**Kick-off: folding camera quadcopter for online sale**

A gadget brand that sells only online wants a folding camera quadcopter for first-time flyers aged 14 and up. Plan for 200,000 a year. It carries nothing but its own camera.

**Flying.** Ready to fly it weighs 152 g and stands 55 mm high. It runs on 3.7 V nominal, draws 22 W on average and flies for 0.33 h (20 minutes) on a charge. A VGA live picture is enough, but the view must move from level to straight down during flight. The brand's artwork shows a three-lens front; one working camera will do. Expect dry, calm weather at 5 to 40 °C.

**Folding.** Folded, with its blades, it fits a pouch 150 × 105 mm in plan. A beginner should fold each arm with no more than 2 N at its end, and no arm may fold by itself in flight.

**Parcels and returns.** It must survive a 1 m drop in its retail box, and a hard landing that puts three times its weight on one foot. Customers replace broken blades and tired batteries themselves, with a small screwdriver at most. Everything else should last 50 flying hours. The battery must pass UN 38.3 for air freight and charge within 3 hours from the brand's existing 5 V Micro-USB lead.

**Cost and maker.** The aim is $18 ex works with battery, without the remote. The maker is an injection moulder with a hand-assembly line and bought-in electronics. Its moulds can take two side slides at most, and it has no plastic welding.

---

### What the brief turns into

- Hover: 152 g / 4 = 38 g of lift per rotor, with a margin for climbing.
- Energy: 22 W × 0.33 h = 7.3 Wh.
- Hard landing: 3 × 0.152 kg × 9.81 = 4.5 N on one foot. A front foot stands about 80 mm from its hinge, so the root sees 0.36 N·m. Lift gives far less.
- Fifty hours and few returns rule out parts that wear quickly.

### Choices that set the layout

| Question | Chosen | Set aside, and why |
|---|---|---|
| Where the arms fold | Front arms 26 mm higher than the rear ones | All on one level: a folded front cup would lie 12 mm from the rear hinge, but cup and ring need 15.2 mm. Laying the cups outboard of the other arms moves each out by at least 7 mm, 14 in all; the pouch has 10 to spare. |
| Rotor size | 123 mm | 90 mm: induced power grows with 1/diameter, by 1.37 times, and the 22 W is already tight. |
| Motors | Brushless, direct drive | Brushed with gears: cheaper, but brushes and gears wear. |
| Battery | Pack that slides out of the tail | Built in: lighter, but a tired cell sends the whole aircraft back. |
| Holding an open arm | Leaf spring behind a lobe | Friction from a tight screw: it changes with wear and with each assembler. |

The rear arms fold first and the front arms close over them. A folded rear rotor's blades reach about z 32 mm; the front arm's underside is at 33.5.

### Lift and energy

Each 1503 motor turns its two blades at 6,200 rpm and 3.6 mN·m for 41 g. At 3 A it reaches 8,000 rpm, 6 mN·m and 69 g. Four give 276 g.

Shaft power at 41 g a rotor is 4 × 0.0036 N·m × 649 rad/s = 9.3 W, or about 9.9 W at the estimated 170 g. The rest of the 22 W covers motor and driver losses, radio and video. Each rotor's shaft runs in two 2 × 5 × 1.5 mm ball bearings.

A single 2,000 mAh cell holds 7.4 Wh and weighs 37 g. A larger one would push the mass further from its target, yet the 20 minutes need it; the shafts then take about 10.7 W.

The blades swing freely on shoulder screws, so they fold, and they give way when they strike something. One cross-head screw releases each.

### Hinges that snap open

Each arm's root turns on a hollow 5.2 mm post in a 5.3 mm bore, trapped between the two shells. A shell screw runs up through the post, so the top shell also steadies it. Stops moulded into the shells end each arm's swing after 117°.

A leaf of hard 301 strip, 0.5 × 4 mm on a 20 mm span, presses on a hub under the root. An even strip has 48EI/L³ ≈ 47 N/mm. Lifting its nose 0.6 mm onto a lobe takes about 25 N after allowing for its tapered ends. Bending stress is 25 × 20 / 4 / 0.167 ≈ 750 MPa, below the 965 MPa or so at which full-hard strip yields. Fifty hours are about 150 flights, so each leaf makes only some 600 such lifts.

The arm lets go at about 0.07 N·m, or 1 N at the motor. The motor's own reaction is at most 6 mN·m; flight in all asks for an estimated 17 mN·m.

### A camera that looks down without touching the ground

Changing the view in flight needs power, so a 1.7 g servo sits inside the head. It is rated at 5 mN·m and peaks at 12. Its output is fixed to the left ear through an acetal trunnion, so the head turns about its own servo.

The lower front edge swings on a radius of √(19.5² + 11²) = 22.4 mm. With the axis at 25 mm, 2.6 mm remains above the ground. One lens works; the other two are moulded rings, which saves two cameras.

### Pieces, materials and moulds

At 200,000 a year, moulds cost little per piece, and the $18 aim favours ABS with screw bosses, seats and snaps moulded in. Walls are mostly 1.0 to 1.2 mm. Without welding, the shells close with screws. One size, 1.4 × 5 mm, serves all 37 thread-forming places.

| Pieces | Material | Process and what it asks |
|---|---|---|
| Shells, cradle, belly cover, tray, button | ABS | Injection moulded; draft; one slide for the top shell's nose |
| Arms and covers, handed | ABS | Injection moulded; arms open below, one slide |
| Battery case and lid | ABS | Injection moulded; two slides for the case's snap windows |
| Grilles, camera housing and face | Black ABS | Injection moulded |
| Blades, two hands | PA6-GF30 | Injection moulded; stiff at about 1 mm thick |
| Lamp lenses | PC | Injection moulded |
| Trunnions | Acetal | Injection moulded; runs dry on ABS |
| Detent springs | 301 spring steel | Stamped and formed, edges tumbled |
| Blade screws | C10C steel | Cold headed, thread rolled |
| Barometer foam | Foam | Die cut |
| Three circuit boards | FR4 | Etched, placed, reflowed |

Motors, servo, camera, optical-flow camera, video module, cell, connectors, switch, lamp strips and standard screws are bought.

### Wires through a folding root

Three phase wires run inside each arm, and two lamp wires join them in front. A sleeve in the root keeps them off the post. They leave at the back of the ring with a slack loop. The camera ribbon and servo lead loop behind the tilt axis.

Battery current goes through a blade plug and two 20 AWG leads to the speed controller board. Air can pass between the nose grilles and the tail vents.

### Building and repairing it

1. Build the camera head into its cradle and screw that under the lower shell, then the belly cover.
2. Fit the battery plug, tray and speed controller board.
3. Drop in the springs and push the finished arms onto their posts.
4. Fit the flight board with the button, then lower the top shell and drive six screws from below.
5. Screw on the blades by hand of rotation and slide in the pack.

A customer needs only the blade screws and the pack's thumb latch.

### Check against the brief

| Target | Verdict |
|---|---|
| 152 g | Missed: estimated at about 170 g, and 179 g with the larger cell below. With walls already near 1 mm there is no cheap cure: would 179 g do? |
| 55 mm high | Missed: 58 mm over the front blades. Legs 3 mm shorter would put the camera on the ground, and front arms 3 mm lower would hit the folded rear blades: would 58 mm do? |
| 20 minutes | Missed: 7.4 / 22 = 0.34 h only if the cell is emptied; with a fifth left in it, about 16 minutes, to be tested. The cell must grow to 2,500 mAh (22 × 0.33 / 0.8 = 9.1 Wh), which adds about 9 g and needs a longer pack. It holds 9.25 Wh, only 2% more, so the draw at 179 g must be measured before its size is settled |
| 22 W at 3.7 V | Voltage met; power to be tested, and the extra mass counts against it |
| Pouch 150 × 105 mm | Met with the 2,000 mAh cell: 134 × 95 mm with blades laid back. The larger cell can grow only toward the tail, by up to 13 mm (a quarter of its 53), so about 147 mm is to be checked on the new pack |
| View level to straight down; VGA | Met: 0 to 90°, 640 × 480 |
| Three-lens front | Met; two are dummies, and the listing should say so |
| Fold at 2 N or less, stay open | About 1 N calculated; to be tested |
| Landing, 1 m parcel drop | To be tested, with 5.0 N on the foot at the estimated 170 g, or 5.3 N with the larger cell; the arm roots are the place to watch, and their stress at 0.42 N·m must be worked out before release |
| 50 flying hours | To be tested. The spring's nose presses the ABS lobe with an estimated 66 MPa, against a tensile yield of about 45, so wear there is the risk; an acetal hub has to be worked out for it |
| Dry use, 5 to 40 °C | To be tested when hot; at 5 °C a cell gives less, so the larger one must be sized for that too; vents and motors are unsealed |
| UN 38.3 | To be tested |
| Charge in 3 hours | About 2.7 h at 0.8 A estimated; to be tested. The larger cell needs 1 A for the same time, and the brand's lead must be checked for that |
| Blades and battery changed at home | Met: one cross-head screw a blade, a thumb latch for the pack. The blades still need a moulded mark to tell their two hands apart |
| Two slides, no welding | Met: two at most, on the battery case; screws, snaps, press fits and glue join the mouldings |
| $18 | Not costed, and quotes must settle it before the moulds are ordered; served by ABS, one thread-forming screw size, one cell and one working main camera |

The 2,500 mAh cell, its pack and its charger aren't in the model that follows. They hold up its release, and so do your answers on weight and height. The pack can't simply be stretched: a cell 13 mm longer would lie over the latch's thumb pad, where a rib of the lid stops the pad short of the cell. Without that rib the pressed latch would rise about 0.2 mm into the cell, so the latch and its stop have to be worked out afresh.

design.py (build123d, millimetres) builds the pieces and their assembly, and ends with product, the parts list, where each made piece names the folder of its shop programs. Its other words: bodies: what moves as one, the first standing still; joins: how the copies of a body hold; joints: a tree, each at 0 in the pose drawn; after: joints that move first; holds_by: the pair that keeps a setting, or hand, or load; stops: copies that meet at the end of a range; cables: drawn only; order: each copy with the way it comes from, and how far; show: about six seconds of the product at work; comes_out: pulls right out; bends: pressed aside as the other moves; limbs: a latch, tab or flap that bends as part of its piece; yearly: how many are made in a year; spec: the ratings, loads, sizes and flows of such a product; drives: what moves each axis; tools: tool points with their payload; balances: it walks, flies, swims or balances. Part 1 of 3:

FILE: design.py
"""Folding camera quadcopter. The nose points to -y and the aircraft's left is +x."""

import math
from functools import cache

from build123d import *


# ---- Mouldings and their screws
WALL, SHELL_WALL = 1.1, 1.2
DRAFT = 1.0
RIB_DRAFT = 0.6
GAP, PLAY = 0.1, 0.15
SCREW_D, SCREW_LENGTH, SCREW_HEAD_D, SCREW_HEAD_H = 1.4, 5, 2.7, 1.15  # thread-forming pan head
PILOT_D, CLEAR_D, BOSS_D = 1.1, 1.6, 3.2
WELL_D, WELL_BORE, WELL_DEPTH = 5.0, 3.0, 1.3
PILOT_DEPTH = SCREW_LENGTH - WALL + 0.7

# ---- Skeleton
SPLAY = 30
FRONT_HINGE, REAR_HINGE = (24.2, -31), (25.7, 33)
FRONT_LENGTH, REAR_LENGTH = 76, 72
FRONT_Z, REAR_Z = 33.5, 7.5  # the arms' undersides
FOLD = 117
TILT_Y, TILT_Z, TILT_RANGE = -58.5, 25, 90  # the head swings 2.6 clear of the ground
BUTTON_Y = -9

# ---- Top shell: y, side at the seam, shoulder (x, z), ridge (x, z), valley (x, z), crown
TOP_ROWS = [
    (-77, 23.6, 27.2, 43.5, 23.3, 48.3, 11.5, 44.3, 44.3),
    (-69, 26.0, 28.1, 45.2, 24.8, 50.4, 10.5, 46.0, 46.3),
    (-62, 27.2, 28.6, 46.4, 25.6, 51.4, 12.5, 48.2, 48.4),
    (-54, 28.0, 28.8, 47.2, 26.0, 51.7, 15.0, 49.9, 50.1),
    (-42, 28.4, 28.8, 47.6, 25.6, 51.5, 16.0, 51.1, 51.3),
    (-26, 28.6, 28.7, 47.4, 25.0, 50.6, 14.0, 50.9, 51.4),
    (-18, 24.4, 24.2, 47.2, 21.0, 50.2, 11.5, 50.7, 51.2),
    (-10, 19.4, 19.0, 47.0, 16.5, 49.9, 9.0, 50.4, 50.7),
    (2, 19.0, 18.1, 46.0, 15.6, 49.0, 8.0, 49.6, 49.9),
    (20, 18.4, 16.9, 44.3, 14.4, 46.9, 7.0, 47.6, 47.9),
    (48, 17.2, 15.6, 40.6, 13.0, 42.6, 6.0, 43.3, 43.6),
]
# The scoop along each side of the spine: y, upper edge (x, z), hollow (x, z), floor (x, z)
SCOOP_ROWS = [
    (-61, 22.5, 53.6, 24.5, 52.8, 29.0, 52.2),
    (-56.5, 20.3, 51.4, 22.5, 50.1, 28.0, 49.3),
    (-53, 18.7, 51.0, 21.0, 48.9, 28.0, 48.2),
    (-48, 17.8, 51.0, 20.0, 47.8, 27.5, 47.3),
    (-40, 16.8, 51.1, 19.0, 47.0, 27.0, 46.6),
    (-23, 15.0, 50.7, 17.3, 46.2, 25.0, 45.6),
    (-2, 13.0, 49.7, 14.6, 45.5, 19.0, 44.2),
    (21, 11.5, 47.2, 13.1, 43.4, 17.3, 41.8),
    (50, 9.3, 42.8, 11.2, 39.4, 15.9, 37.6),
]
SEAM_Z, REAR_SEAM_Z, SEAM_STEP_Y = 33.4, 20, 15.7
NOSE_Y, BROW_Y, BROW_Z, BROW_R, BAY_HALF = -75, -69.3, 41.8, 0.8, 11.9
NOSE_RISE, NOSE_VEE, NOSE_CORNER = 0.13, 0.21, (25, 35.7)  # the pods' undersides rise forward and inward
MOUTH = [(13.2, 39.3, 0.6), (24.0, 37.0, 0.6), (26.1, 43.7, 0.8), (23.0, 47.3, 0.8), (13.2, 44.2, 0.6)]
GRILLE_Y, GRILLE_T = -71.3, 1.1
GRILLE_PITCH, GRILLE_SLOT, GRILLE_SLOTS, GRILLE_ROWS, GRILLE_GROOVE = 1.6, 0.55, 7, 4, 0.2
TAIL_Y, TAIL_LEAN = 45.5, 3.5
POD = [(15, 12.4), (31, 27.3, 2), (31.3, 36.6, 2), (15, 46.2)]
POD_DECK, POD_SLOPE, POD_EDGE_R = 28.9, 10, 1  # the deck's height at its outer edge, from which it rises to the body
POD_RIM = [(17, 35), (30, 30.6, 1.2), (32, 28.2)]
POD_HOLLOW = {28: [(21.9, 8), (40, 8), (40, 28.4), (21.3, 39.4)], 36: [(17.2, 8), (40, 8), (40, 30.2), (16.5, 44)]}
PILLAR_X, PILLAR_Y, PILLAR_TOP, PILLAR_SLIT = 20.1, 20, 26.6, 0.45
BUTTON_D, BUTTON_TOP, BUTTON_LEAN = 9.8, 50.6, 3
BUTTON_TRAVEL, BUTTON_GAP = 0.25, 0.3  # the gap over its flange keeps the shell from pressing the switch
COLLAR_Z, WING_Z, SCOOP_EDGE_R = 47.6, 43.5, 1.0
TAIL_VENTS, TAIL_VENT_W, TAIL_VENT_TOP = range(-9, 10, 3), 1.4, 33
NOSE_SCREW, NOSE_JOINT_Z = (21, -60), 37.4

# ---- Lower shell
FLOOR_Z, FLOOR_T = 9.6, 1.3
FLOOR_TOP, DECK_Z = FLOOR_Z + FLOOR_T, SEAM_Z - FLOOR_T
TUB_FRONT = -29
TUB = [(19.5, TUB_FRONT), (19.4, -10), (18.55, SEAM_STEP_Y), (17.9, TAIL_Y + 0.4)]
FACET, FACET_DEPTH = [(-3.6, 30), (3.6, 7), (-34, 7)], (0.4, 3.2)
POST_D, SPIGOT_H, HINGE_PLAY = 5.2, 2.9, 0.1
BUTTRESS = [(3, -0.5), (9.5, 3.2), (9.5, 5.8, 0.8), (-0.5, 10.8), (-0.5, 5)]  # the stop behind an open rear arm, in the arm's frame
STOP_GUSSET = (28, -38.2)
DECK_FRONT, DECK_WINDOW = -67.6, (10.3, -43)
TRAY_SCREWS = [(15.7, -15), (15.7, 0)]
CRADLE_SCREW, CRADLE_JOINT_Z = (14, -38), 31.8
BELLY_SCREWS, AIR_WAY = [(10, -24), (10, 16)], (-7.5, 7.5, -22, 26)

# ---- Camera cradle, belly cover and board tray
CHIN_HALF, CHIN_FRONT, CHEEK_FRONT, CHIN_BEVEL, CHIN_EDGE = 18, -45.8, -50.2, 7.5, 3
EAR_R, EAR_X, EAR_EDGE, NECK_Z = 6.5, (12.2, 18), 0.8, (-5.5, 4)
BELLY, CHIN_WINDOW = [(14.6, -38.2, 4), (14.6, 33, 4)], (-36.6, -32)
BELLY_Z, BELLY_SLOPE = 4.4, 17
VENTS, VENT_W, VENT_Y = [2.6 * k for k in range(-3, 4)], 1.3, [(-20, -8), (-6, 6)]
FLOW_CAMERA_Y = 12
TRAY_Z, TRAY_HALF, GUIDE_X, WIRE_WAY = 28.6, 17.3, 14.1, (23.5, 30.5)

# ---- Arms
ARM_W, ARM_H, ARM_EDGE, ARM_WALL = 8.2, 11.5, 1.3, 1.0
RING_D, SLEEVE_D, COVER_SLIDE = 11, 6.9, 0.6
CUP_D, CUP_DEPTH, CUP_FLOOR = 19.4, 2.6, 1.2
FRONT_ROOT_H, FRONT_STEP = 9.7, (10.4, 17.4)
REAR_ROOT_Z, REAR_RAMP = 3.5, (14.5, 18.5)
DIMPLE_X, DIMPLE_D = 8.8, 2.0
WIRE_EXIT, WIRE_EXIT_W = 150, 3.6
CATCH_W, CATCH_Z = 3.2, (1.7, 3.0)
LAMP_X, LAMP_H = (30.6, 43.2), 4
LEG_X, LEG_TOP, LEG_FOOT, REAR_FOOT = 3.7, (7.2, 9.6), (4.7, 7.4), (5.8, 8.2)

# ---- Arm detents: a steel leaf presses on each hub with 11 N, and with 25 N on a lobe; an arm lets go at about 0.07 N m, 1 N at its motor
HUB_D, HUB_H, HUB_LEAD = 9.8, 4.2, 0.5
LOBE_D, LOBE_H = 5, 0.4
LEAF_T, LEAF_L, LEAF_SPAN, LEAF_H, LEAF_END_H, LEAF_TAPER = 0.5, 21.6, 20, 4, 2, 6.8
LEAF_BEND_R, LEAF_FLANK, LEAF_FLANK_L = 2.4, 30, 0.7
LEAF_PRELOAD, LEAF_REST = 0.3, 0.1  # at either stop the nose still stands so high on a lobe, and keeps the arm pressed there
FRONT_DETENT, REAR_DETENT, SEAT_H = 180, 190, 4.6  # bearing of each leaf from its hinge

# ---- Motors, size 1503, and blades
BELL_D, BELL_Z, BELL_CAP, SPOKE_W = 18.3, (2.9, 9.1), 1.2, 1.2
STATOR_D, STATOR_Z, SLOTS, POLES = 15, (3.1, 6.1), 9, 12  # a stack of insulated 0.35 sheets
YOKE_R, TOOTH_W, SHOE_T, COIL_END = 4, 1.5, 0.6, 0.6
AIR_GAP, MAGNET_GAP = 0.25, 1
SHAFT_D, BEARING_D, BEARING_W, BEARING_Z = 2, 5, 1.5, (0.9, 5.1)  # 682 ball bearings
MOTOR_PCD, MOTOR_HOLES, BASE_D, BASE_T = 9, (0, 120, 240), 12.4, 2.2  # three M1.6 on a 9 mm circle
PIVOT_R, BARREL_D, BARREL_H = 5.2, 6, 5.2
SHOULDER_D, SHOULDER_L, PIVOT_HEAD_D, PIVOT_HEAD_H, PIVOT_THREAD, PIVOT_THREAD_L = 2.5, 4.2, 3.9, 1.1, 1.6, 2.0
RECESS, RECESS_DEPTH = (2.4, 0.5), 0.9
RUNOUT_D, RUNOUT_L = 1.7, 0.45  # the bell's holes are relieved for the plain shank under the shoulder
BLADE_LEAD, BLADE_LAG = 135, 123  # a blade swings so far until it meets its neighbour
ROTOR_POSE = {(True, 1): 92, (True, -1): -89.5, (False, 1): 92, (False, -1): -91.3}  # each rotor's angle to its arm
# From the pivot: distance, leading edge (across, z), trailing edge (across, z), camber, thickness
BLADE_ROWS = [
    (1.6, 2.1, 4.2, -2.0, 3.7, 0.0, 1.5),
    (6, 3.6, 5.1, -4.7, 2.9, 0.3, 1.4),
    (11, 5.5, 5.9, -7.2, 1.7, 0.8, 1.3),
    (17, 6.1, 6.1, -8.3, 1.0, 1.1, 1.2),
    (25, 5.8, 5.7, -8.6, 1.0, 1.1, 1.1),
    (35, 4.9, 5.3, -7.9, 1.5, 0.9, 1.0),
    (45, 3.8, 4.8, -6.4, 2.4, 0.6, 0.9),
    (52, 3.0, 4.5, -4.7, 3.2, 0.4, 0.9),
    (56.2, 2.4, 4.3, -2.6, 3.8, 0.2, 0.9),
]
BLADE_EDGE, BLADE_THIN = 0.55, 0.9

# ---- Camera head, about its tilt axis: half outlines (x, z) from the bottom up
FACE_Y, BACK_Y = -19.5, 7
HEAD_FACE = [(0, -11), (7.8, -10.5), (8.6, -0.7), (11.0, 8.3), (9.5, 10.8), (0, 9.3)]
HEAD_MIDDLE = [(0, -11.7), (8.3, -11.6), (9.1, -0.7), (11.6, 9.6), (9.7, 12.5), (0, 12.5)]
HEAD_BACK = [(0, -7.6), (7.6, -7.6), (8.4, -0.7), (10.4, 8.4), (8.9, 10.6), (0, 10.6)]
LENS_Z, LENS_D, DUMMY_AT, DUMMY_D = -2.7, 8.6, (5.4, 6.3), 6.8
FACE_SILL, FLANK_FLAT = 1.7, (7, -3, 0.15)  # the recess under the face; the flat on each flank: length, top, depth
HEAD_BOSS_D, HEAD_BOSS_X, TRUNNION_D, JOURNAL_PLAY = 10, 11.9, 5, 0.15
HEAD_SCREW, HEAD_CABLE_Z = (4.7, 5.9), 6
SERVO_HALF, SERVO_Y, SERVO_T = 6.9, (-10.3, 3.2), 6.2  # 1.7 g servo
SPLINE_D, SPLINE_FLATS, SPLINE_END, SPLINE_PRESS = 2.9, 2.3, 10.2, 0.1
TRUNNION_W, TRUNNION_END = 5.6, 16.1
LUG_L, LUG_T, LUG_SCREW = 6.7, 2, (14.3, 4.6)  # each trunnion is screwed down in its ear
CAMERA_W, CAMERA_L, CAMERA_BARREL = 8, 4.5, 6

# ---- Battery pack and boards
PACK_HALF, PACK_Y, PACK_Z, PACK_WALL, PACK_LEAD = 13.8, (-26.4, 55.7), (11.1, 28.4), 1.0, 0.8
GRIP_HALF, GRIP_Y, GRIP_RIBS, GRIP_RIB_H = 10, 47, (47.5, 49.5, 51.5, 53.5), 0.6  # the end that stands out of the tail
CELL_SIZE, CELL_Y, CELL_Z = (24.6, 53, 12.3), -9.7, 13.9  # it lies on a flat floor and may swell by 1.2, a tenth
LID_LUGS, LID_LUG_L, LID_BARB = [*((s, y) for s in (1, -1) for y in (-4, 17, 38)), (-1, -18)], 5, 0.5  # side and y
LATCH_W, LATCH_Y, LATCH_T, LATCH_SLOT = 12, (28, 54.1), (1.7, 1.2), 0.6  # lets go at about 4 N on its pad
LATCH_CATCH_Y, LATCH_BARB, BARB_W, LATCH_TURN = 43.2, 1.3, 8, 5.4
PAD_Y, PAD_Z, PAD_TRAVEL = 46.1, 8.4, 2.8
KEY_RAIL, KEY_H = (10, 11.2, 30, 44.2), 1.4  # stops a pack that is upside down at the mouth
CHARGE_LAMP, CHARGE_WINDOW_D = (6.3, -23.4), 2
PACK_VENTS, PACK_VENT_Y = [2.6 * k for k in range(-2, 3)], (-19.4, -12.6)
USB_Y, USB_W = -18, 8.6  # Micro-USB B socket
PLUG_Z, PLUG_W, PLUG_H, PLUG_PITCH, SOCKET_L = 19.7, 10, 5, 4, 6  # two-pole blade connector
BOARD_T = 1.0
ESC_HALF, ESC_Y, ESC_Z, ESC_HOLES = 14.5, (-22.8, 42), 33.2, [(11.5, -19.8), (11.5, 39)]
FLIGHT_HALF, FLIGHT_Y, FLIGHT_Z, FLIGHT_HOLES = 15, (-38, 8), 41, [(12.3, -25.3), (12.3, 5)]
ESC_NOSE = (10.4, -26.8)  # the tongue that carries the main switch
MOTOR_SOCKET_X, MOTOR_SOCKET_Y, MOTOR_PIN_PITCH = 11.2, {True: -12, False: 27}, 1.2  # Molex Pico-EZmate
SUPPLY_PADS, HARNESS_Y = (2.4, -20), 37.5
SOCKET_X = {"left lamp": 11, "servo": 4.5, "video": -3, "right lamp": -10.5}  # JST SH along the flight board's front edge
AERIAL_AT, CELL_PADS, THERMISTOR_PADS = (12.8, -6.5), [(-7.6, -13.4), (-7.6, -18.2)], [(6.6, -12.6), (8.4, -12.6)]
PACK_BOARD_HALF, PACK_BOARD_Y, PACK_BOARD_Z = 12.3, (-25.1, -11.3), 16.2
SWITCH_W, SWITCH_BODY, SWITCH_H, PLUNGER_D = 6, 3.2, 5, 3.2  # 6 x 6 x 5 tactile switch
CAP_DEPTH, CAP_PRESS = 1.3, 0.05  # the button is pressed on the plunger
BARO_AT, FOAM_W, FOAM_T = (0, 2.5), 9.5, 3
VIDEO_Y, VIDEO_SIZE = -7, (22, 26)


# ---------------------------------------------------------------- Shaping helpers

ALONG_X = Plane(origin=(0, 0, 0), x_dir=(0, 1, 0), z_dir=(1, 0, 0))  # points are (y, z), height is x
ALONG_Y = Plane(origin=(0, 0, 0), x_dir=(1, 0, 0), z_dir=(0, -1, 0))  # points are (x, z), height is -y


def polar(r, angle, about=(0, 0)):
    return about[0] + r * math.cos(math.radians(angle)), about[1] + r * math.sin(math.radians(angle))


def lean(height, angle=DRAFT):
    return abs(height) * math.tan(math.radians(angle))


def whole(half):
    """A half outline and its mirror image across x = 0."""
    return [*half, *((-p[0], *p[1:]) for p in reversed(half) if p[0])]


def both(points):
    return [(s * x, y) for x, y in points for s in (1, -1)]


def pair(*solids):
    return [*solids, *(s.mirror(Plane.YZ) for s in solids)]


def rect(x0, x1, y0, y1, r=0):
    return [(x0, y0, r), (x1, y0, r), (x1, y1, r), (x0, y1, r)]


def corners(points):
    """Each corner of an outline, with the directions in and out, and its radius."""
    at = [Vector(p[0], p[1]) for p in points]
    return [(b, (b - a).normalized(), (c - b).normalized(), p[2] if len(p) > 2 else 0) for a, b, c, p in zip(at[-1:] + at, at, at[1:] + at[:1], points)]


def inset(points, d):
    """The outline moved inward by d."""
    way = math.copysign(1, sum(a[0] * b[1] - a[1] * b[0] for a, b in zip(points, [*points[1:], points[0]])))
    out = []
    for at, u, v, r in corners(points):
        moved = at + Vector(-u.Y - v.Y, u.X + v.X) * (way * d / (1 + u.dot(v)))
        out.append((moved.X, moved.Y, r and max(r - d * way * math.copysign(1, u.cross(v).Z), 0.2)))
    return out


def outline(points, z=0, plane=Plane.XY):
    """A closed wire through points (x, y) or (x, y, corner radius), at height z over the plane."""
    ends, edges, up = [], [], Vector(0, 0, z)
    for at, u, v, r in corners(points):
        half = math.radians(u.get_angle(v)) / 2
        back = r * math.tan(half)
        ends.append((at - u * back + up, at + (v - u).normalized() * (r / math.cos(half) - r) + up if r else None, at + v * back + up))
    for (a, middle, b), following in zip(ends, ends[1:] + ends[:1]):
        edges += [Edge.make_three_point_arc(a, middle, b)] if middle else []
        edges.append(Edge.make_line(b, following[0]))
    return plane.from_local_coords(Wire(edges))


def prism(points, z0, z1, draft=0, plane=Plane.XY):
    """The outline at z0, drawn to z1 and narrowing by the draft on the way."""
    if not draft:
        return Solid.extrude(Face(outline(points, z0, plane)), plane.z_dir * (z1 - z0))
    return Solid.make_loft([outline(points, z0, plane), outline(inset(points, lean(z1 - z0, draft)), z1, plane)], ruled=True)


def block(x0, x1, y0, y1, z0, z1):
    return prism(rect(x0, x1, y0, y1), z0, z1)


def pin(d, at, z0, z1, draft=0, plane=Plane.XY):
    """A round of diameter d at z0, drawn to z1 and narrowing by the draft on the way."""
    base = Plane(plane.from_local_coords((at[0], at[1], z0)), x_dir=plane.x_dir, z_dir=plane.z_dir * math.copysign(1, z1 - z0))
    return Solid.make_cone(d / 2, d / 2 - lean(z1 - z0, draft), abs(z1 - z0), base) if draft else Solid.make_cylinder(d / 2, abs(z1 - z0), base)


def boss(at, tip, root, d=BOSS_D, plane=Plane.XY):
    return pin(d, at, tip, root, -RIB_DRAFT, plane)


def column(at, tip, root):
    """A screw boss that is joined fully to the side wall."""
    return prism(rect(at[0] - BOSS_D / 2, at[0] + 6, at[1] - BOSS_D / 2, at[1] + BOSS_D / 2, 1.4), tip, root, -RIB_DRAFT)


def pilot(at, mouth, way, plane=Plane.XY, depth=PILOT_DEPTH):
    """The cored hole that a screw forms its thread in, with a lead-in."""
    return [pin(PILOT_D + 0.05, at, mouth, mouth + way * depth, RIB_DRAFT, plane), pin(PILOT_D + 0.5, at, mouth, mouth + way * 0.3, 45, plane)]


def counterbore(at, seat, way, depth, plane=Plane.XY):
    """Room for a screw's head behind its seat, and the clearance hole on the way it points."""
    return [pin(WELL_BORE, at, seat, seat - way * depth, -RIB_DRAFT, plane), pin(CLEAR_D, at, seat, seat + way * (WALL + 0.01), 0, plane)]


def eased(rows, at):
    """The row at this place, on curves through the given rows that never overshoot them."""
    rates = [[(v - u) / (b[0] - a[0]) for u, v in zip(a, b)] for a, b in zip(rows, rows[1:])]
    slopes = [rates[0], *([2 * p * q / (p + q) if p * q > 0 else 0 for p, q in zip(a, b)] for a, b in zip(rates, rates[1:])), rates[-1]]
    k = max(i for i in range(len(rows) - 1) if i == 0 or rows[i][0] <= at)
    h = rows[k + 1][0] - rows[k][0]
    t = (at - rows[k][0]) / h
    return [(1 + 2 * t) * (1 - t) ** 2 * a + t * (1 - t) ** 2 * h * p + t * t * (3 - 2 * t) * b + t * t * (t - 1) * h * q for a, b, p, q in zip(rows[k], rows[k + 1], slopes[k], slopes[k + 1])]


def stations(rows, count):
    return [eased(rows, rows[0][0] + (rows[-1][0] - rows[0][0]) * i / (count - 1)) for i in range(count)]


def curve(controls, degree):
    return Edge.make_bspline(controls, [0] * degree + list(range(len(controls) - degree + 1)) + [len(controls) - degree] * degree, degree)


def closed(edge, *points):
    way = [edge.end_point(), *points, edge.start_point()]
    return Wire([edge, *(Edge.make_line(a, b) for a, b in zip(way, way[1:]))])


def turned(profile):
    """A solid of revolution about z from a profile of (radius, z)."""
    return Solid.revolve(Face(outline(profile, 0, ALONG_Y)), 360, Axis.Z)


def arm_length(front):
    return FRONT_LENGTH if front else REAR_LENGTH


def arm_angle(front, folded=False):
    """The way a left arm points."""
    return (folded * FOLD - SPLAY) * (1 if front else -1)


def hinge(front):
    return FRONT_HINGE if front else REAR_HINGE


def hinge_top(front):
    """The top of a hinge post, just clear of the arm's root."""
    return (FRONT_Z + FRONT_ROOT_H if front else REAR_Z + ARM_H) + GAP


# ---------------------------------------------------------------- The body's skin

def underside_z(x, y):
    return NOSE_CORNER[1] + NOSE_VEE * (NOSE_CORNER[0] - abs(x)) - NOSE_RISE * (y - NOSE_Y)


@cache
def under_nose(lift=0):
    """All that lies below the pods' undersides and the front hinge deck."""
    vee = [outline([(x, underside_z(x, y) + lift) for x in (-40, 0, 40)] + [(40, 0), (-40, 0)], -y, ALONG_Y) for y in (-90, TUB_FRONT + 22)]
    with BuildPart() as part:
        add(Solid.make_loft(vee, ruled=True))
        add(block(-40, 40, -90, TUB_FRONT + 22, 0, DECK_Z + lift))
        add(block(-41, 41, TUB_FRONT, 0, DECK_Z + lift, 60), mode=Mode.SUBTRACT)
    return part.part


def hull_side(y):
    """The top shell's side at this y: x where it meets the lower shell, and its shoulder."""
    _, side, x, z = eased(TOP_ROWS, y)[:4]
    rim = max(underside_z(side, y), DECK_Z)
    return side + (x - side) * (rim - SEAM_Z) / (z - SEAM_Z), rim, x, z


def hull_section(row, wall):
    y, side, *rest, crown = row
    shoulder, ridge, valley = zip(rest[::2], rest[1::2])
    low = REAR_SEAM_Z - 2 - 2 * wall
    foot = side + (shoulder[0] - side) * (low - SEAM_Z) / (shoulder[1] - SEAM_Z)
    line = inset(whole([(foot, low - 5), shoulder, ridge, valley, (0, crown)]), wall)[:5] if wall else [(foot, low), shoulder, ridge, valley, (0, crown)]
    if wall:
        rim_x, rim_z, x, z = hull_side(y)
        swell = math.hypot(1, (hull_side(y + 1)[0] - hull_side(y - 1)[0]) / 2)
        slope = max((rim_x - x) / (z - rim_z), lean(1))
        inner = lambda height: rim_x - wall * swell - slope * (height - rim_z)
        line = [(inner(low), low), (inner(line[1][1]), line[1][1]), (min(line[2][0], inner(line[2][1]) - 1.5), line[2][1]), *line[3:]]
    at = [Vector(p[0], y, p[1]) for p in line]
    controls = [at[0], (at[0] + at[1]) / 2]
    for a, b, c, blend in zip(at, at[1:], at[2:], (0.3, 0.3, 0.8)):
        span = blend * min((b - a).length, (c - b).length, 5)
        controls += [b + (a - b).normalized() * span, b, b + (c - b).normalized() * span]
    controls += [Vector(at[3].X / 3, y, at[4].Z)]
    return closed(curve(controls + [Vector(-p.X, y, p.Z) for p in reversed(controls)], 3))


def scoop(wall):
    sections = []
    for y, *rest in stations(SCOOP_ROWS, 38):
        edge, hollow, floor = (Vector(x - wall * out, y, z - wall * down) for x, z, out, down in zip(rest[::2], rest[1::2], (0.85, 0.55, 0.1), (0.6, 0.95, 1.05)))
        up, out = (edge - hollow).normalized(), (floor - hollow).normalized()
        top, far = edge * 2 - hollow + up * 2, floor * 2 - hollow + out * 12
        sections.append(closed(curve([top, edge * 2 - hollow, hollow, floor * 2 - hollow, far], 2), (far.X, y, 62), (top.X, y, 62)))
    return Solid.make_loft(sections)


def over_pod_deck(drop=0):
    """All above the left pod's sloping deck."""
    height = lambda x: POD_DECK - drop + lean(40 - x, POD_SLOPE) - lean(40 - POD[1][0], POD_SLOPE)
    return prism([(10, height(10)), (40, height(40)), (40, 45), (10, 45)], 0, -55, 0, ALONG_Y)


def pod_cap(wall):
    """The roof over a rear hinge: a deck with a rim that rises to the body behind it."""
    with BuildPart() as cap:
        add(prism(inset(POD, wall), REAR_SEAM_Z - 3 * wall, POD_RIM[0][1], DRAFT))
        if wall:
            add(over_pod_deck(wall), mode=Mode.SUBTRACT)
        else:
            add(prism([*POD_RIM, (POD_RIM[-1][0], 40), (POD_RIM[0][0], 40)], -10, -50, 0, ALONG_Y), mode=Mode.SUBTRACT)
            hollow = Solid.make_loft([outline(plan, z) for z, plan in POD_HOLLOW.items()], ruled=True)
            add(hollow.intersect(over_pod_deck()).solid(), mode=Mode.SUBTRACT)
            deck = cap.faces().filter_by(GeomType.PLANE).filter_by(lambda face: face.normal_at().Z > 0.9).sort_by(SortBy.AREA)[-1]
            fillet(deck.edges().sort_by(Axis.Y)[0], POD_EDGE_R)
    return cap.part


@cache
def top_skin(wall=0):
    """The upper body as one solid; with a wall, the room inside it."""
    nose = BROW_Y + wall if wall else NOSE_Y
    with BuildPart() as skin:
        add(Solid.make_loft([hull_section(row, wall) for row in stations(TOP_ROWS, 48)]))
        add(pair(scoop(wall)), mode=Mode.SUBTRACT)
        if not wall:
            fillet([e for e in skin.edges() if e.length > 100 and e.bounding_box().min.Z > SEAM_Z], SCOOP_EDGE_R)
            add(pair(block(TUB[2][0] - GAP, 25, SEAM_STEP_Y - 2, PILLAR_Y, 0, SEAM_Z)), mode=Mode.SUBTRACT)
        add(pair(pod_cap(wall)))
        ends = [(nose - lean(10) * bool(wall), 10), (TAIL_Y - wall + lean(10, TAIL_LEAN), 10), (TAIL_Y - wall - lean(40, TAIL_LEAN), 60), (nose + lean(40) * bool(wall), 60)]
        add(prism(ends, -40, 40, 0, ALONG_X), mode=Mode.INTERSECT)
        if not wall:
            add(prism(whole([(BAY_HALF + 0.3, NOSE_Y - 5), (BAY_HALF - 0.1, BROW_Y, 3)]), 30, 55), mode=Mode.SUBTRACT)
            fillet([e for e in skin.edges() if (box := e.bounding_box()).min.Z > BROW_Z and box.max.Y < BROW_Y + GAP and max(box.max.X, -box.min.X) < BAY_HALF + 0.4], BROW_R)
    return skin.part


def facet(wall):
    """The three-cornered hollow in each flank, below the front arm."""
    (top, bottom), side = (FACET[0][1], FACET[1][1]), TUB[1][0]
    slant = [(side - FACET_DEPTH[0] - wall, top), (side - FACET_DEPTH[1] - wall, bottom), (side - FACET_DEPTH[1] - wall, 0), (30, 0), (30, 40), (side - wall + 0.6, 40)]
    return prism(inset(FACET, -wall), 10, 30, 0, ALONG_X).intersect(prism(slant, -20, 50, 0, ALONG_Y)).solid()


@cache
def tub_skin(wall=0):
    """The lower body as one solid; with a wall, the room inside it."""
    floor, over = FLOOR_Z + FLOOR_T * wall / SHELL_WALL, 3 * wall
    with BuildPart() as skin:
        add(prism(inset(whole(TUB), wall - lean(over)), SEAM_Z + over, floor, DRAFT))
        add(pair(prism(inset(POD, wall - lean(PILLAR_TOP - REAR_SEAM_Z + over)), PILLAR_TOP + over, floor, DRAFT)))
        add(pair(facet(wall)), mode=Mode.SUBTRACT)
        add(block(-40, 40, TAIL_Y - wall + 0.2, 60, 0, 40), mode=Mode.SUBTRACT)
    return skin.part


@cache
def chin_skin(wall=0):
    plan = whole([(CHIN_HALF, TUB_FRONT - 0.2 + 3 * wall), (CHIN_HALF, CHEEK_FRONT), (BAY_HALF, CHEEK_FRONT), (BAY_HALF, CHIN_FRONT)])
    bevel = [(CHEEK_FRONT - 2, FLOOR_Z + CHIN_BEVEL + 2), (CHEEK_FRONT + CHIN_BEVEL + 2, FLOOR_Z - 2), (CHEEK_FRONT - 2, FLOOR_Z - 2)]
    edge = [(CHIN_HALF + 1, FLOOR_Z + 1.6 * (CHIN_EDGE + 1)), (CHIN_HALF - CHIN_EDGE - 1, FLOOR_Z - 1.6), (CHIN_HALF + 1, FLOOR_Z - 1.6)]
    with BuildPart() as skin:
        add(prism(inset(plan, wall - lean(6, RIB_DRAFT)), SEAM_Z + 6, FLOOR_Z + wall, RIB_DRAFT))
        add(prism(inset(bevel, -wall), -30, 30, 0, ALONG_X), mode=Mode.SUBTRACT)
        add(pair(prism(inset(edge, -wall), 20, 60, 0, ALONG_Y)), mode=Mode.SUBTRACT)
    return skin.part


def ear():
    (a, b), d, axis = EAR_X, lean(EAR_R + 1), (TILT_Y, TILT_Z)
    with BuildPart() as part:
        add([pin(2 * EAR_R, axis, b - EAR_EDGE, a - 1, 0, ALONG_X), pin(2 * EAR_R, axis, b - EAR_EDGE, b + 1, 45, ALONG_X)])
        add([prism(rect(a - 1, b - EAR_EDGE + GAP, TILT_Y + 3, CHEEK_FRONT + 0.8), TILT_Z, TILT_Z + z, DRAFT) for z in NECK_Z])
        add(prism([(a, TILT_Z), (a + d, TILT_Z - EAR_R - 1), (b - d, TILT_Z - EAR_R - 1), (b, TILT_Z), (b - d, TILT_Z + EAR_R + 1), (a + d, TILT_Z + EAR_R + 1)], 40, 70, 0, ALONG_Y), mode=Mode.INTERSECT)
    return part.part


def belly_skin(wall=0):
    slope = math.radians(BELLY_SLOPE)
    return prism(inset(whole(BELLY), wall / math.cos(slope) - wall * math.tan(slope)), FLOOR_Z + wall, BELLY_Z + wall, BELLY_SLOPE)


# ---------------------------------------------------------------- Shells

def sweep_plan(front, grow):
    """The wedge that a left arm sweeps; its two sides are the arm's stops."""
    half, at = ARM_W / 2 + 0.05 + grow, hinge(front)
    low, high = sorted(arm_angle(front, folded) for folded in (False, True))
    middle = (low + high) / 2
    return [polar(-half / math.sin(math.radians(high - middle)), middle, at), polar(half, low - 90, polar(28, low, at)), polar(40, middle, at), polar(half, high + 90, polar(28, high, at))]


def front_pocket():
    return prism(sweep_plan(True, lean(4, RIB_DRAFT)), FRONT_Z - 4, WING_Z, RIB_DRAFT)


def rear_pocket():
    with BuildPart() as pocket:
        add(prism(sweep_plan(False, -lean(1, RIB_DRAFT) - lean(REAR_ROOT_Z)), FLOOR_TOP, PILLAR_TOP + 2, -RIB_DRAFT))
        add(prism(rect(PILLAR_X, 26, 10, PILLAR_Y + 1.6), FLOOR_TOP, PILLAR_TOP + 2, -RIB_DRAFT))
        add(pin(RING_D + 0.3, REAR_HINGE, FLOOR_TOP, PILLAR_TOP + 2, -RIB_DRAFT))
    return pocket.part


def battery_mouth():
    """The opening in the tail: its lower part is in the lower shell, its upper part in the top shell."""
    half = PACK_HALF + 0.3
    plan = rect(-half, half, TAIL_Y - 3, TAIL_Y + 3)
    return prism(plan, FLOOR_TOP, REAR_SEAM_Z + 1, -RIB_DRAFT), prism(plan, TRAY_Z, REAR_SEAM_Z - 1, -RIB_DRAFT)


def tail_vents():
    half = TAIL_VENT_W / 2
    return [prism(rect(x - half, x + half, TAIL_Y - 3, TAIL_Y + 3), TAIL_VENT_TOP, TRAY_Z - 1, -DRAFT) for x in TAIL_VENTS]


def mouth():
    """A nose pod's mouth, the grille's seat and the air way behind it."""
    seat = GRILLE_Y + GRILLE_T
    return [prism(inset(MOUTH, -lean(1)), 1 - NOSE_Y, -seat, DRAFT, ALONG_Y), prism(inset(MOUTH, 0.9), -seat, -BROW_Y - 1.8, DRAFT, ALONG_Y)]


def bay(grow=0):
    """The tunnel over the camera head."""
    return prism(rect(-BAY_HALF - grow, BAY_HALF + grow, NOSE_Y - 5, CHIN_FRONT + grow), DECK_Z, BROW_Z + grow, RIB_DRAFT)


def button_key(grow=0):
    return block(-0.5 - grow, 0.5 + grow, BUTTON_Y - BUTTON_D / 2 - 1.2 - 5 * grow, BUTTON_Y - 4, COLLAR_Z - 0.8, COLLAR_Z + 0.7 + 4 * grow)


def under_seam():
    """All that lies below the top shell's rim and its brow."""
    with BuildPart() as part:
        add([under_nose(), block(-30, 30, TUB_FRONT, SEAM_STEP_Y, 0, SEAM_Z), block(-PILLAR_X - PILLAR_SLIT, PILLAR_X + PILLAR_SLIT, 0, PILLAR_Y, 0, PILLAR_TOP), block(-40, 40, 0, 60, 0, REAR_SEAM_Z)])
        add(prism(whole([(BAY_HALF + 0.3, NOSE_Y - 5), (BAY_HALF - 0.2, BROW_Y + 2.7)]), 30, BROW_Z))
    return part.part


def hinge_spigot(front, roof):
    """The boss that enters a hinge post, and the cross of ribs that keeps the arm down."""
    (x, y), top = hinge(front), hinge_top(front)
    return [boss((x, y), top - SPIGOT_H, roof), *(prism(plan, top, roof, -RIB_DRAFT) for plan in (rect(x - 3.9, x + (3.9 if front else 4.9), y - 0.7, y + 0.7), rect(x - 0.7, x + 0.7, y - 3.9, y + 3.9)))]


@cache
def make_top_shell():
    button, roof = (0, BUTTON_Y), 55
    with BuildPart() as room:
        add(top_skin(SHELL_WALL))
        add(pair(*hinge_spigot(True, roof)), mode=Mode.SUBTRACT)
        add([boss(at, NOSE_JOINT_Z, roof) for at in both([NOSE_SCREW])], mode=Mode.SUBTRACT)
        # the wall behind each folded front arm
        wall = prism(rect(6, 21.5, ARM_W / 2 - 0.5, ARM_W / 2 + WALL), SEAM_Z - 1, roof, -RIB_DRAFT).rotate(Axis.Z, arm_angle(True, True)).translate(FRONT_HINGE)
        add(pair(wall), mode=Mode.SUBTRACT)
        # the gusset that braces the side wall where an open front arm stops against it
        gusset = prism(rect(-1, 11, -0.7, 0.7), SEAM_Z + 2, roof, -RIB_DRAFT).cut(prism([(2.5, SEAM_Z + 2), (12, WING_Z + 5), (12, 0), (2.5, 0)], -2, 2, 0, ALONG_Y))
        add(pair(gusset.rotate(Axis.Z, 180 + SPLAY).translate(STOP_GUSSET)), mode=Mode.SUBTRACT)
        # the button's collar, and the hood over the barometer
        add(boss(button, COLLAR_Z, roof, BUTTON_D + 0.4 + 2 * SHELL_WALL), mode=Mode.SUBTRACT)
        hood = FLIGHT_Z + BOARD_T + 0.7 * FOAM_T
        add(boss(BARO_AT, hood, roof, 5 + 2 * SHELL_WALL).cut(pin(5, BARO_AT, hood, roof, DRAFT)), mode=Mode.SUBTRACT)
    with BuildPart() as shell:
        add(top_skin())
        add(room.part, mode=Mode.SUBTRACT)
        add([under_seam(), *pair(front_pocket().cut(pin(4, FRONT_HINGE, 20, 50), pin(8.2, FRONT_HINGE, hinge_top(True), 50)))], mode=Mode.SUBTRACT)
        add([battery_mouth()[1], *tail_vents(), *pair(*mouth()), pin(BUTTON_D + 0.4, button, COLLAR_Z - 1, roof), pin(BUTTON_D + 1.2, button, COLLAR_Z, COLLAR_Z + 0.5, 45), button_key(0.15)], mode=Mode.SUBTRACT)
        add(pair(*(rib.cut(over_pod_deck(0.8)) for rib in hinge_spigot(False, SEAM_Z))))
        add([hole for at, z in shell_joints() for hole in pilot(at, z, 1)], mode=Mode.SUBTRACT)
    return shell.part


def shell_joints():
    """Where the six shell screws pass from the lower shell into the top shell."""
    return [(at, z) for half, z in ((NOSE_SCREW, NOSE_JOINT_Z), *((hinge(f), hinge_top(f) - SPIGOT_H) for f in (True, False))) for at in both([half])]


def detent_angle(front):
    return FRONT_DETENT if front else REAR_DETENT


def hinge_floor(front):
    return SEAM_Z if front else FLOOR_TOP


def leaf_side(back=False):
    """One side of half a leaf, from the nose outward: the start, middle and end of each of its two bends."""
    nose_r, grow = LEAF_BEND_R + LEAF_T, back * LEAF_T
    centre = (HUB_D / 2 + LEAF_REST - LEAF_PRELOAD + nose_r, 0)
    flank = polar(LEAF_FLANK_L, 90 - LEAF_FLANK, polar(nose_r, 180 - LEAF_FLANK, centre))
    heel = polar(LEAF_BEND_R, 180 - LEAF_FLANK, flank)
    return [polar(nose_r - grow, 180 - LEAF_FLANK * k / 2, centre) for k in (0, 1, 2)], [polar(LEAF_BEND_R + grow, -LEAF_FLANK * k / 2, heel) for k in (2, 1, 0)]


def leaf_face():
    """From the hinge's axis to the straight ends of its leaf."""
    return leaf_side()[1][2][0]


def leaf_seat(front):
    """The two seats of a left leaf with their end stops, and the wall behind it that carries the wires over its edge."""
    face, span, end, way = leaf_face(), LEAF_SPAN / 2, LEAF_L / 2 + GAP, 1 if front else -1
    floor, top, back = hinge_floor(front), hinge_floor(front) + SEAT_H, face + LEAF_T
    wall, corner = back + 1, 0 if front else 2.5  # the rear one fills the corner of its pod
    along = lambda a, b: sorted((way * a, way * b))
    with BuildPart() as seat:
        add(prism(rect(face - 1.3, wall + FLOOR_T + corner, *along(span, end + FLOOR_T + corner)), top, floor - 0.5, -RIB_DRAFT))
        add(prism(rect(face - 0.1, wall + FLOOR_T, *along(-span, -end - FLOOR_T)), top, FLOOR_TOP - 0.5, -RIB_DRAFT))
        add(prism(rect(wall, wall + FLOOR_T, *along(span + 0.5, -3 if front else -span - 0.5)), top, floor - 0.5, -RIB_DRAFT))
        add(prism(rect(face - 0.25, back, -end, end), floor, top + 1), mode=Mode.SUBTRACT)
    placed = seat.part.rotate(Axis.Z, detent_angle(front)).translate(hinge(front))
    if front:
        return placed.cut(under_nose(0.5).cut(tub_skin(0.5)), facet(0.5)).solids()
    return placed.intersect(tub_skin(0.5)).solid().cut(block(0, GUIDE_X + 0.7, 0, 50, 0, 30)).solids()


def over_buttress():
    """All above the buttress, which slopes down from the rim of the left pod's rear wall."""
    (x0, y0), (x1, y1) = POD[2][:2], POD[3]
    slope = prism([(-0.1, REAR_SEAM_Z + 0.3), (6.5, REAR_SEAM_Z - 6.5), (6.5, 30), (-0.1, 30)], -16, 0, 0, ALONG_Y)
    return slope.rotate(Axis.Z, math.degrees(math.atan2(x0 - x1, y1 - y0))).translate((x0, y0))


def plug_notch():
    half = PLUG_W / 2 + GAP
    return prism(rect(-half, half, TUB_FRONT - 1, TUB_FRONT + 2.4), PLUG_Z - PLUG_H / 2, SEAM_Z + 4, -RIB_DRAFT)


@cache
def make_lower_shell():
    with BuildPart() as room:
        add(tub_skin(SHELL_WALL))
        add(pair(*(column(at, TRAY_Z, FLOOR_Z) for at in TRAY_SCREWS)), mode=Mode.SUBTRACT)
        # the battery's guides and stops
        add(pair(prism(rect(GUIDE_X + 0.15, GUIDE_X + 1.35, 17, TAIL_Y - 2), TRAY_Z, FLOOR_Z, -RIB_DRAFT), prism(rect(8.4, 9.6, TUB_FRONT, PACK_Y[0] - 0.2), PLUG_Z + 4, FLOOR_Z, -RIB_DRAFT)), mode=Mode.SUBTRACT)
        add(pair(prism(rect(GUIDE_X - 1, GUIDE_X + 2, *WIRE_WAY), REAR_SEAM_Z + 1, TRAY_Z + 1, -DRAFT)))
    with BuildPart() as deck:
        edge = [(hull_side(y)[0] - SHELL_WALL - 0.2, y) for y in (DECK_FRONT, -64, -60, -55, -50, -44, -37)]
        add(prism(whole(edge + [(28.6, -33), (28.6, -27.5, 3), (20.6, -22), (20.6, -13), (19, -9), (18.8, -9), (18.8, TUB_FRONT + 0.5)]), DECK_Z, 50))
        add(under_nose(FLOOR_T).fuse(bay(SHELL_WALL)), mode=Mode.INTERSECT)
        add([under_nose(), bay(), prism(rect(-DECK_WINDOW[0], DECK_WINDOW[0], DECK_WINDOW[1], 0, 1.5), 20, 50)], mode=Mode.SUBTRACT)
    with BuildPart() as shell:
        add(tub_skin())
        add([block(-40, 40, SEAM_STEP_Y - GAP, 60, PILLAR_TOP, 40), block(-40, 40, PILLAR_Y - GAP, 60, REAR_SEAM_Z, 40)], mode=Mode.SUBTRACT)
        add(prism(rect(-GUIDE_X - 1.7, GUIDE_X + 1.7, 16, TAIL_Y - 1.7), FLOOR_TOP, TRAY_Z))
        add(pair(prism(BUTTRESS, REAR_SEAM_Z, FLOOR_Z, DRAFT).rotate(Axis.Z, arm_angle(False)).translate(REAR_HINGE).cut(over_buttress())))
        add(room.part, mode=Mode.SUBTRACT)
        add(deck.part)
        add([*pair(rear_pocket()), battery_mouth()[0], plug_notch()], mode=Mode.SUBTRACT)
        # the stops for the folded rear arms
        stop = prism(rect(12.2, 14.2, -ARM_W / 2 - 2.6, -ARM_W / 2), FLOOR_TOP, FLOOR_TOP + SEAT_H, DRAFT).rotate(Axis.Z, arm_angle(False, True)).translate(REAR_HINGE)
        add(pair(stop))
        # hinge posts, and beside each the seats of its detent spring
        for front in (True, False):
            z, top = hinge_floor(front), hinge_top(front)
            add(pair(*leaf_seat(front)))
            add(pair(pin(POST_D, hinge(front), z, top - 0.3, RIB_DRAFT), pin(POST_D - 2 * lean(top - 0.3 - z, RIB_DRAFT), hinge(front), top - 0.3, top, 30)))
            add(pair(pin(BOSS_D + GAP, hinge(front), top - SPIGOT_H, top, -RIB_DRAFT)), mode=Mode.SUBTRACT)
        add(pair(boss(NOSE_SCREW, NOSE_JOINT_Z, DECK_Z, WELL_D).cut(under_nose(0.5))))
        add([hole for at, z in shell_joints() for hole in counterbore(at, z - WALL, 1, 8)], mode=Mode.SUBTRACT)
        # under the deck: seats for the cradle's screws
        add(pair(boss(CRADLE_SCREW, CRADLE_JOINT_Z, 40, WELL_D - 0.4).intersect(under_nose(0.5)).solid()))
        add([hole for at in both([CRADLE_SCREW]) for hole in counterbore(at, CRADLE_JOINT_Z + WALL, -1, 5)], mode=Mode.SUBTRACT)
        add([hole for at in both(TRAY_SCREWS) for hole in pilot(at, TRAY_Z, -1)], mode=Mode.SUBTRACT)
        # under the floor: the belly cover's bosses, the air way and the latch's window; on it, the rails that key the pack
        joint = BELLY_Z + WELL_DEPTH + WALL
        add([boss(at, joint, FLOOR_Z + 0.3) for at in both(BELLY_SCREWS)])
        add([hole for at in both(BELLY_SCREWS) for hole in pilot(at, joint, 1)], mode=Mode.SUBTRACT)
        add(prism(rect(*AIR_WAY, 3), 5, FLOOR_TOP + 1), mode=Mode.SUBTRACT)
        add(prism(rect(-BARB_W / 2 - 0.6, BARB_W / 2 + 0.6, LATCH_CATCH_Y - 4, LATCH_CATCH_Y + GAP), 5, FLOOR_TOP + 1), mode=Mode.SUBTRACT)
        add(pair(prism(rect(*KEY_RAIL), FLOOR_TOP, FLOOR_TOP + KEY_H, DRAFT)))
    return shell.part


def ear_slots():
    """The pocket for a trunnion's block, and the seat of its lug."""
    half, x = (TRUNNION_W + PLAY) / 2, (EAR_X[0] - 2, TRUNNION_END + GAP)
    return [prism(rect(*x, TILT_Y - half, TILT_Y + reach), TILT_Z - depth / 2, 40, -RIB_DRAFT) for reach, depth in ((half, TRUNNION_W), (LUG_L + PLAY, LUG_T))]


def lug_screws():
    return both([(LUG_SCREW[0], TILT_Y + LUG_SCREW[1])])


def cable_notch():
    return prism(rect(-4, 4, CHIN_FRONT - 1, CHIN_FRONT + 2.5), TILT_Z + 3, 42, -DRAFT)


@cache
def make_camera_cradle():
    with BuildPart() as cradle:
        add(chin_skin())
        add(pair(ear()))
        add(chin_skin(WALL).cut(*pair(column(CRADLE_SCREW, CRADLE_JOINT_Z, FLOOR_Z))), mode=Mode.SUBTRACT)
        add(under_nose(), mode=Mode.INTERSECT)
        add([*pair(*ear_slots()), cable_notch(), prism(rect(-5, 5, *CHIN_WINDOW, 1), 5, 12)], mode=Mode.SUBTRACT)
        add([hole for at in lug_screws() for hole in pilot(at, TILT_Z - LUG_T / 2, -1, depth=SCREW_LENGTH - LUG_T + 0.6)], mode=Mode.SUBTRACT)
        add([hole for at in both([CRADLE_SCREW]) for hole in pilot(at, CRADLE_JOINT_Z, -1)], mode=Mode.SUBTRACT)
    return cradle.part


@cache
def make_belly_cover():
    floor = BELLY_Z + WALL
    with BuildPart() as cover:
        add(belly_skin())
        add(belly_skin(WALL), mode=Mode.SUBTRACT)
        add([prism(rect(at - VENT_W / 2, at + VENT_W / 2, *span, 0.6), 0, floor) for at in VENTS for span in VENT_Y], mode=Mode.SUBTRACT)
        for at in both(BELLY_SCREWS):
            add(pin(WELL_D, at, floor - 0.5, floor + WELL_DEPTH, 3))
            add(counterbore(at, BELLY_Z + WELL_DEPTH, 1, 2), mode=Mode.SUBTRACT)
        # rails under the video module, and the nest of the downward camera
        add(pair(block(9.4, 10.4, VIDEO_Y - 11, VIDEO_Y + 11, floor, floor + 0.6)))
        add(prism(rect(-4.4, 4.4, FLOW_CAMERA_Y - 4.4, FLOW_CAMERA_Y + 4.4, 0.8), floor, floor + 1.5, DRAFT))
        add([prism(rect(-3.1, 3.1, FLOW_CAMERA_Y - 3.1, FLOW_CAMERA_Y + 3.1), floor, floor + 2, -DRAFT), pin(4, (0, FLOW_CAMERA_Y), floor, BELLY_Z, -20)], mode=Mode.SUBTRACT)
    return cover.part


@cache
def make_board_tray():
    top, front = TRAY_Z + WALL, TUB_FRONT + SHELL_WALL + 0.3
    tab, rear = PLUG_W / 2 - GAP, GUIDE_X + 1.1
    seat = TRAY_SCREWS[0][1] - 3
    plan = [(tab, TUB_FRONT + 0.2), (tab, front), (rear, front, 1), (rear, seat), (TRAY_HALF, seat, 1), (TRAY_HALF, 3), (rear, 8), (rear, WIRE_WAY[0]), (GUIDE_X - 1, WIRE_WAY[0]), (GUIDE_X - 1, WIRE_WAY[1]), (rear, WIRE_WAY[1]), (rear, TAIL_Y - 2.6, 1)]
    with BuildPart() as tray:
        add(prism(whole(plan), TRAY_Z, top))
        add(prism(rect(-tab, tab, TUB_FRONT + 0.2, TUB_FRONT + 1.4), TRAY_Z, PLUG_Z + PLUG_H / 2 + PLAY, RIB_DRAFT))
        add([prism(rect(x - 3.5, x + 3.5, y - 5.5, y + 5.5, 1.5), TRAY_Z, top) for x in (-4.7, 4.7) for y in (-14, 0, 14, 28)], mode=Mode.SUBTRACT)
        for holes, z in ((ESC_HOLES, ESC_Z), (FLIGHT_HOLES, FLIGHT_Z)):
            add([boss(at, z, top) for at in both(holes)])
            add([hole for at in both(holes) for hole in pilot(at, z, -1)], mode=Mode.SUBTRACT)
        add([pin(CLEAR_D, at, TRAY_Z, top) for at in both(TRAY_SCREWS)], mode=Mode.SUBTRACT)
    return tray.part

def make_power_button():
    at, neck = (0, BUTTON_Y), COLLAR_Z - BUTTON_GAP
    face = Plane((0, BUTTON_Y, BUTTON_TOP), x_dir=(1, 0, 0), z_dir=(0, math.sin(math.radians(BUTTON_LEAN)), math.cos(math.radians(BUTTON_LEAN))))
    with BuildPart() as button:
        add(pin(BUTTON_D, at, neck, BUTTON_TOP + 1, DRAFT))
        split(bisect_by=face, keep=Keep.BOTTOM)
        add([pin(BUTTON_D + 2.4, at, neck - 1, neck), button_key()])
        add(pin(BUTTON_D - 2.2, at, neck - 1, BUTTON_TOP - 1.5, DRAFT), mode=Mode.SUBTRACT)
        # the socket that grips the plunger
        seat = FLIGHT_Z + BOARD_T + SWITCH_H
        add(boss(at, seat - CAP_DEPTH, BUTTON_TOP - 1, PLUNGER_D + 1.8))
        add([pin(PLUNGER_D - CAP_PRESS, at, seat - CAP_DEPTH, seat), pin(PLUNGER_D + 0.3, at, seat - CAP_DEPTH, seat - CAP_DEPTH + 0.25, 45), pin(PLUNGER_D - 1, at, seat, BUTTON_TOP - 1.5, DRAFT)], mode=Mode.SUBTRACT)
        # the sunk ring and bar that a finger finds it by
        with BuildSketch(face):
            Circle(3.1)
            Circle(2.5, mode=Mode.SUBTRACT)
            with Locations((0, -3)):
                Rectangle(2.8, 3, mode=Mode.SUBTRACT)
            with Locations((0, -1.8)):
                Rectangle(0.6, 3.6)
        extrude(amount=-0.3, mode=Mode.SUBTRACT)
    return button.part


@cache
def make_left_grille():
    with BuildPart() as grille:
        add(prism(inset(MOUTH, 0.2), -GRILLE_Y - GRILLE_T, -GRILLE_Y, DRAFT, ALONG_Y))
        field = prism(inset(MOUTH, 1.2), 60, 80, 0, ALONG_Y)
        slots = [MOUTH[0][0] + GRILLE_PITCH * (k + 1) for k in range(GRILLE_SLOTS)]
        add([block(x - GRILLE_SLOT / 2, x + GRILLE_SLOT / 2, -80, -60, 30, 50).intersect(field).solid() for x in slots], mode=Mode.SUBTRACT)
        rows = [MOUTH[0][1] + GRILLE_PITCH * (k + 0.3) for k in range(GRILLE_ROWS)]
        add([block(0, 30, -80, GRILLE_Y + GRILLE_GROOVE, z - GRILLE_SLOT / 2, z + GRILLE_SLOT / 2).intersect(field).solid() for z in rows], mode=Mode.SUBTRACT)
    return grille.part


def make_right_grille():
    return mirrored(make_left_grille(), Plane.YZ)


# ---------------------------------------------------------------- Arms: x along the arm from its hinge, z from its underside

def arm_plan(length, z, beam=0, cup=None, ring=None):
    """Ring, beam and motor cup in one outline, each set in by so much."""
    cup, ring = beam if cup is None else cup, beam if ring is None else ring
    half, big, small, blend = ARM_W / 2 - beam, CUP_D / 2 - cup, RING_D / 2 - ring, 1.5 + beam
    centre = Vector(length - math.sqrt((big + blend) ** 2 - (half + blend) ** 2), half + blend, z)
    root, neck = Vector(math.sqrt(small ** 2 - half ** 2), half, z), Vector(centre.X, half, z)
    meet = centre + (Vector(length, 0, z) - centre).normalized() * blend
    middle = centre + ((neck + meet) / 2 - centre).normalized() * blend
    flip = lambda p: Vector(p.X, -p.Y, z)
    return Wire([Edge.make_three_point_arc(flip(root), (-small, 0, z), root), Edge.make_line(root, neck), Edge.make_three_point_arc(neck, middle, meet),
                 Edge.make_three_point_arc(meet, (length + big, 0, z), flip(meet)), Edge.make_three_point_arc(flip(meet), flip(middle), flip(neck)), Edge.make_line(flip(neck), flip(root))])


def over_front_root(drop=0):
    """The step that lets a front arm's root pass under the wing."""
    (near, far), h = FRONT_STEP, FRONT_ROOT_H - drop
    ramp = lambda y: [(-10, h), (x := (near + far) / 2 + (far - near) * y / ARM_W + drop / 2, h), (x + 2.4, h + 3), (-10, h + 3)]
    return Solid.make_loft([outline(ramp(y), -y, ALONG_Y) for y in (-6, 6)], ruled=True)


def under_rear_root(lift=0):
    """The ramp that lets a rear arm's root pass over the pod's floor."""
    (near, far), shift = REAR_RAMP, lift / 3
    return prism([(-10, -2), (-10, REAR_ROOT_Z + lift), (near + shift, REAR_ROOT_Z + lift), (far + shift, lift), (100, lift), (100, -2)], -12, 12, 0, ALONG_Y)


@cache
def arm_skin(front):
    length, shoulder = arm_length(front), ARM_H - ARM_EDGE
    d = lean(shoulder)
    # the top edge is rounded: fully along the beam, less on the ring and the cup
    rounds = [arm_plan(length, shoulder + ARM_EDGE * up, *(d + r * (1 - out) + lean(ARM_EDGE * up) for r in (ARM_EDGE, 0.15, 0.35))) for out, up in (polar(1, a) for a in range(0, 91, 30))]
    with BuildPart() as skin:
        add([Solid.make_loft([arm_plan(length, 0), rounds[0]], ruled=True), Solid.make_loft(rounds)])
        add(over_front_root() if front else under_rear_root(), mode=Mode.SUBTRACT)
    return skin.part


def leg(front, wall=0):
    """The leg under a front cup, or the short foot under a rear one."""
    at, foot, ground = arm_length(front) + LEG_X, *((LEG_FOOT, -FRONT_Z) if front else (REAR_FOOT, -REAR_Z))
    ends = [(LEG_TOP, 0.5 + wall), (foot, ground + wall)]
    return Solid.make_loft([outline(inset(rect(at - a / 2, at + a / 2, -b / 2, b / 2, 1.8), wall), z) for (a, b), z in ends], ruled=True)


def root_z(front):
    return 0 if front else REAR_ROOT_Z


def cover_screws(front):
    """Where the cover's screws stand, and the height of the cover's underside there."""
    return [((DIMPLE_X, 0), root_z(front)), ((arm_length(front) - 14, 0), 0)]


def root_top(front):
    return FRONT_ROOT_H if front else ARM_H


def wire_exit(front):
    way = WIRE_EXIT if front else -WIRE_EXIT
    return prism(rect(SLEEVE_D / 2 + 0.2, 8, -WIRE_EXIT_W / 2, WIRE_EXIT_W / 2), root_z(front) - 1, root_top(front) - WALL - 0.1, DRAFT).rotate(Axis.Z, way)


def hub_room(front):
    """What is cut from under an arm's ring for the hub of its cover."""
    top, neck = root_z(front) + HUB_H, math.sqrt(RING_D ** 2 - ARM_W ** 2) / 2
    return [pin(HUB_D + 0.3, (0, 0), top, -1, -DRAFT), prism(rect(-9, neck + 0.2, -9, 9), top, -1, -DRAFT)]


def lamp_window():
    return prism(rect(*LAMP_X, -7, -2), -1, LAMP_H, DRAFT)


def catch_window(front, reach):
    return prism(rect(-CATCH_W / 2, CATCH_W / 2, *CATCH_Z), arm_length(front) + CUP_D / 2 - ARM_WALL - 0.6, arm_length(front) + reach, 0, ALONG_X)


def left_arm(front):
    length, root, floor = arm_length(front), root_z(front), ARM_H - CUP_DEPTH
    roof, motor, d = ARM_H - WALL, (length, 0), lean(ARM_H - 2)
    with BuildPart() as channel:
        add(Solid.make_loft([arm_plan(length, -1, ARM_WALL - lean(1)), arm_plan(length, roof - 0.5, ARM_WALL + d), arm_plan(length, roof, ARM_WALL + d + 0.45)], ruled=True))
        add(pin(CUP_D + 0.6, motor, floor - CUP_FLOOR, ARM_H), mode=Mode.SUBTRACT)
        if front:
            add(over_front_root(WALL), mode=Mode.SUBTRACT)
        add([boss(at, z + WELL_DEPTH + WALL, ARM_H) for at, z in cover_screws(front)], mode=Mode.SUBTRACT)
        # a sleeve keeps the wires off the post; the root is solid on the side that meets the open stop, and the wires pass on the other
        add(pin(SLEEVE_D, (0, 0), root + HUB_H, ARM_H, -RIB_DRAFT), mode=Mode.SUBTRACT)
        side, seat = (-7, -0.9) if front else (0.9, 7), WELL_DEPTH + WALL
        solid = prism(rect(-7, DIMPLE_X + 1, *side), root, ARM_H, -RIB_DRAFT)
        add(solid.cut(prism(rect(3.9, 20, -9, 9), root - 1, root + seat, RIB_DRAFT)), mode=Mode.SUBTRACT)
    with BuildPart() as arm:
        add(arm_skin(front))
        add(channel.part, mode=Mode.SUBTRACT)
        top, bore = root_top(front), POST_D + HINGE_PLAY
        add([*hub_room(front), pin(bore, (0, 0), root, top - WALL, RIB_DRAFT), pin(bore - 2 * lean(top - WALL - root, RIB_DRAFT), (0, 0), top - WALL, ARM_H + 1), wire_exit(front)], mode=Mode.SUBTRACT)
        add([hole for at, z in cover_screws(front) for hole in pilot(at, z + WELL_DEPTH + WALL, 1)], mode=Mode.SUBTRACT)
        add(pin(DIMPLE_D, (DIMPLE_X, 0), top, top - 0.5, 35), mode=Mode.SUBTRACT)
        # the motor's seat, its screw holes, the relief for its shaft and the way for its leads
        add([pin(CUP_D - 2 * ARM_WALL - 0.6, motor, ARM_H, floor + 0.5, DRAFT), pin(BASE_D + 0.5, motor, floor + 0.5, floor, 15)], mode=Mode.SUBTRACT)
        add([pin(4, motor, floor - 2, floor + 1), *(pin(1.8, polar(MOTOR_PCD / 2, a, motor), floor - 2, floor + 1) for a in MOTOR_HOLES)], mode=Mode.SUBTRACT)
        add(prism(rect(length - 7.8, length - 4.8, -2.6, 2.6, 0.6), floor - 2, floor + 1), mode=Mode.SUBTRACT)
        add(catch_window(front, CUP_D), mode=Mode.SUBTRACT)
        if front:
            add(lamp_window(), mode=Mode.SUBTRACT)
    return arm.part
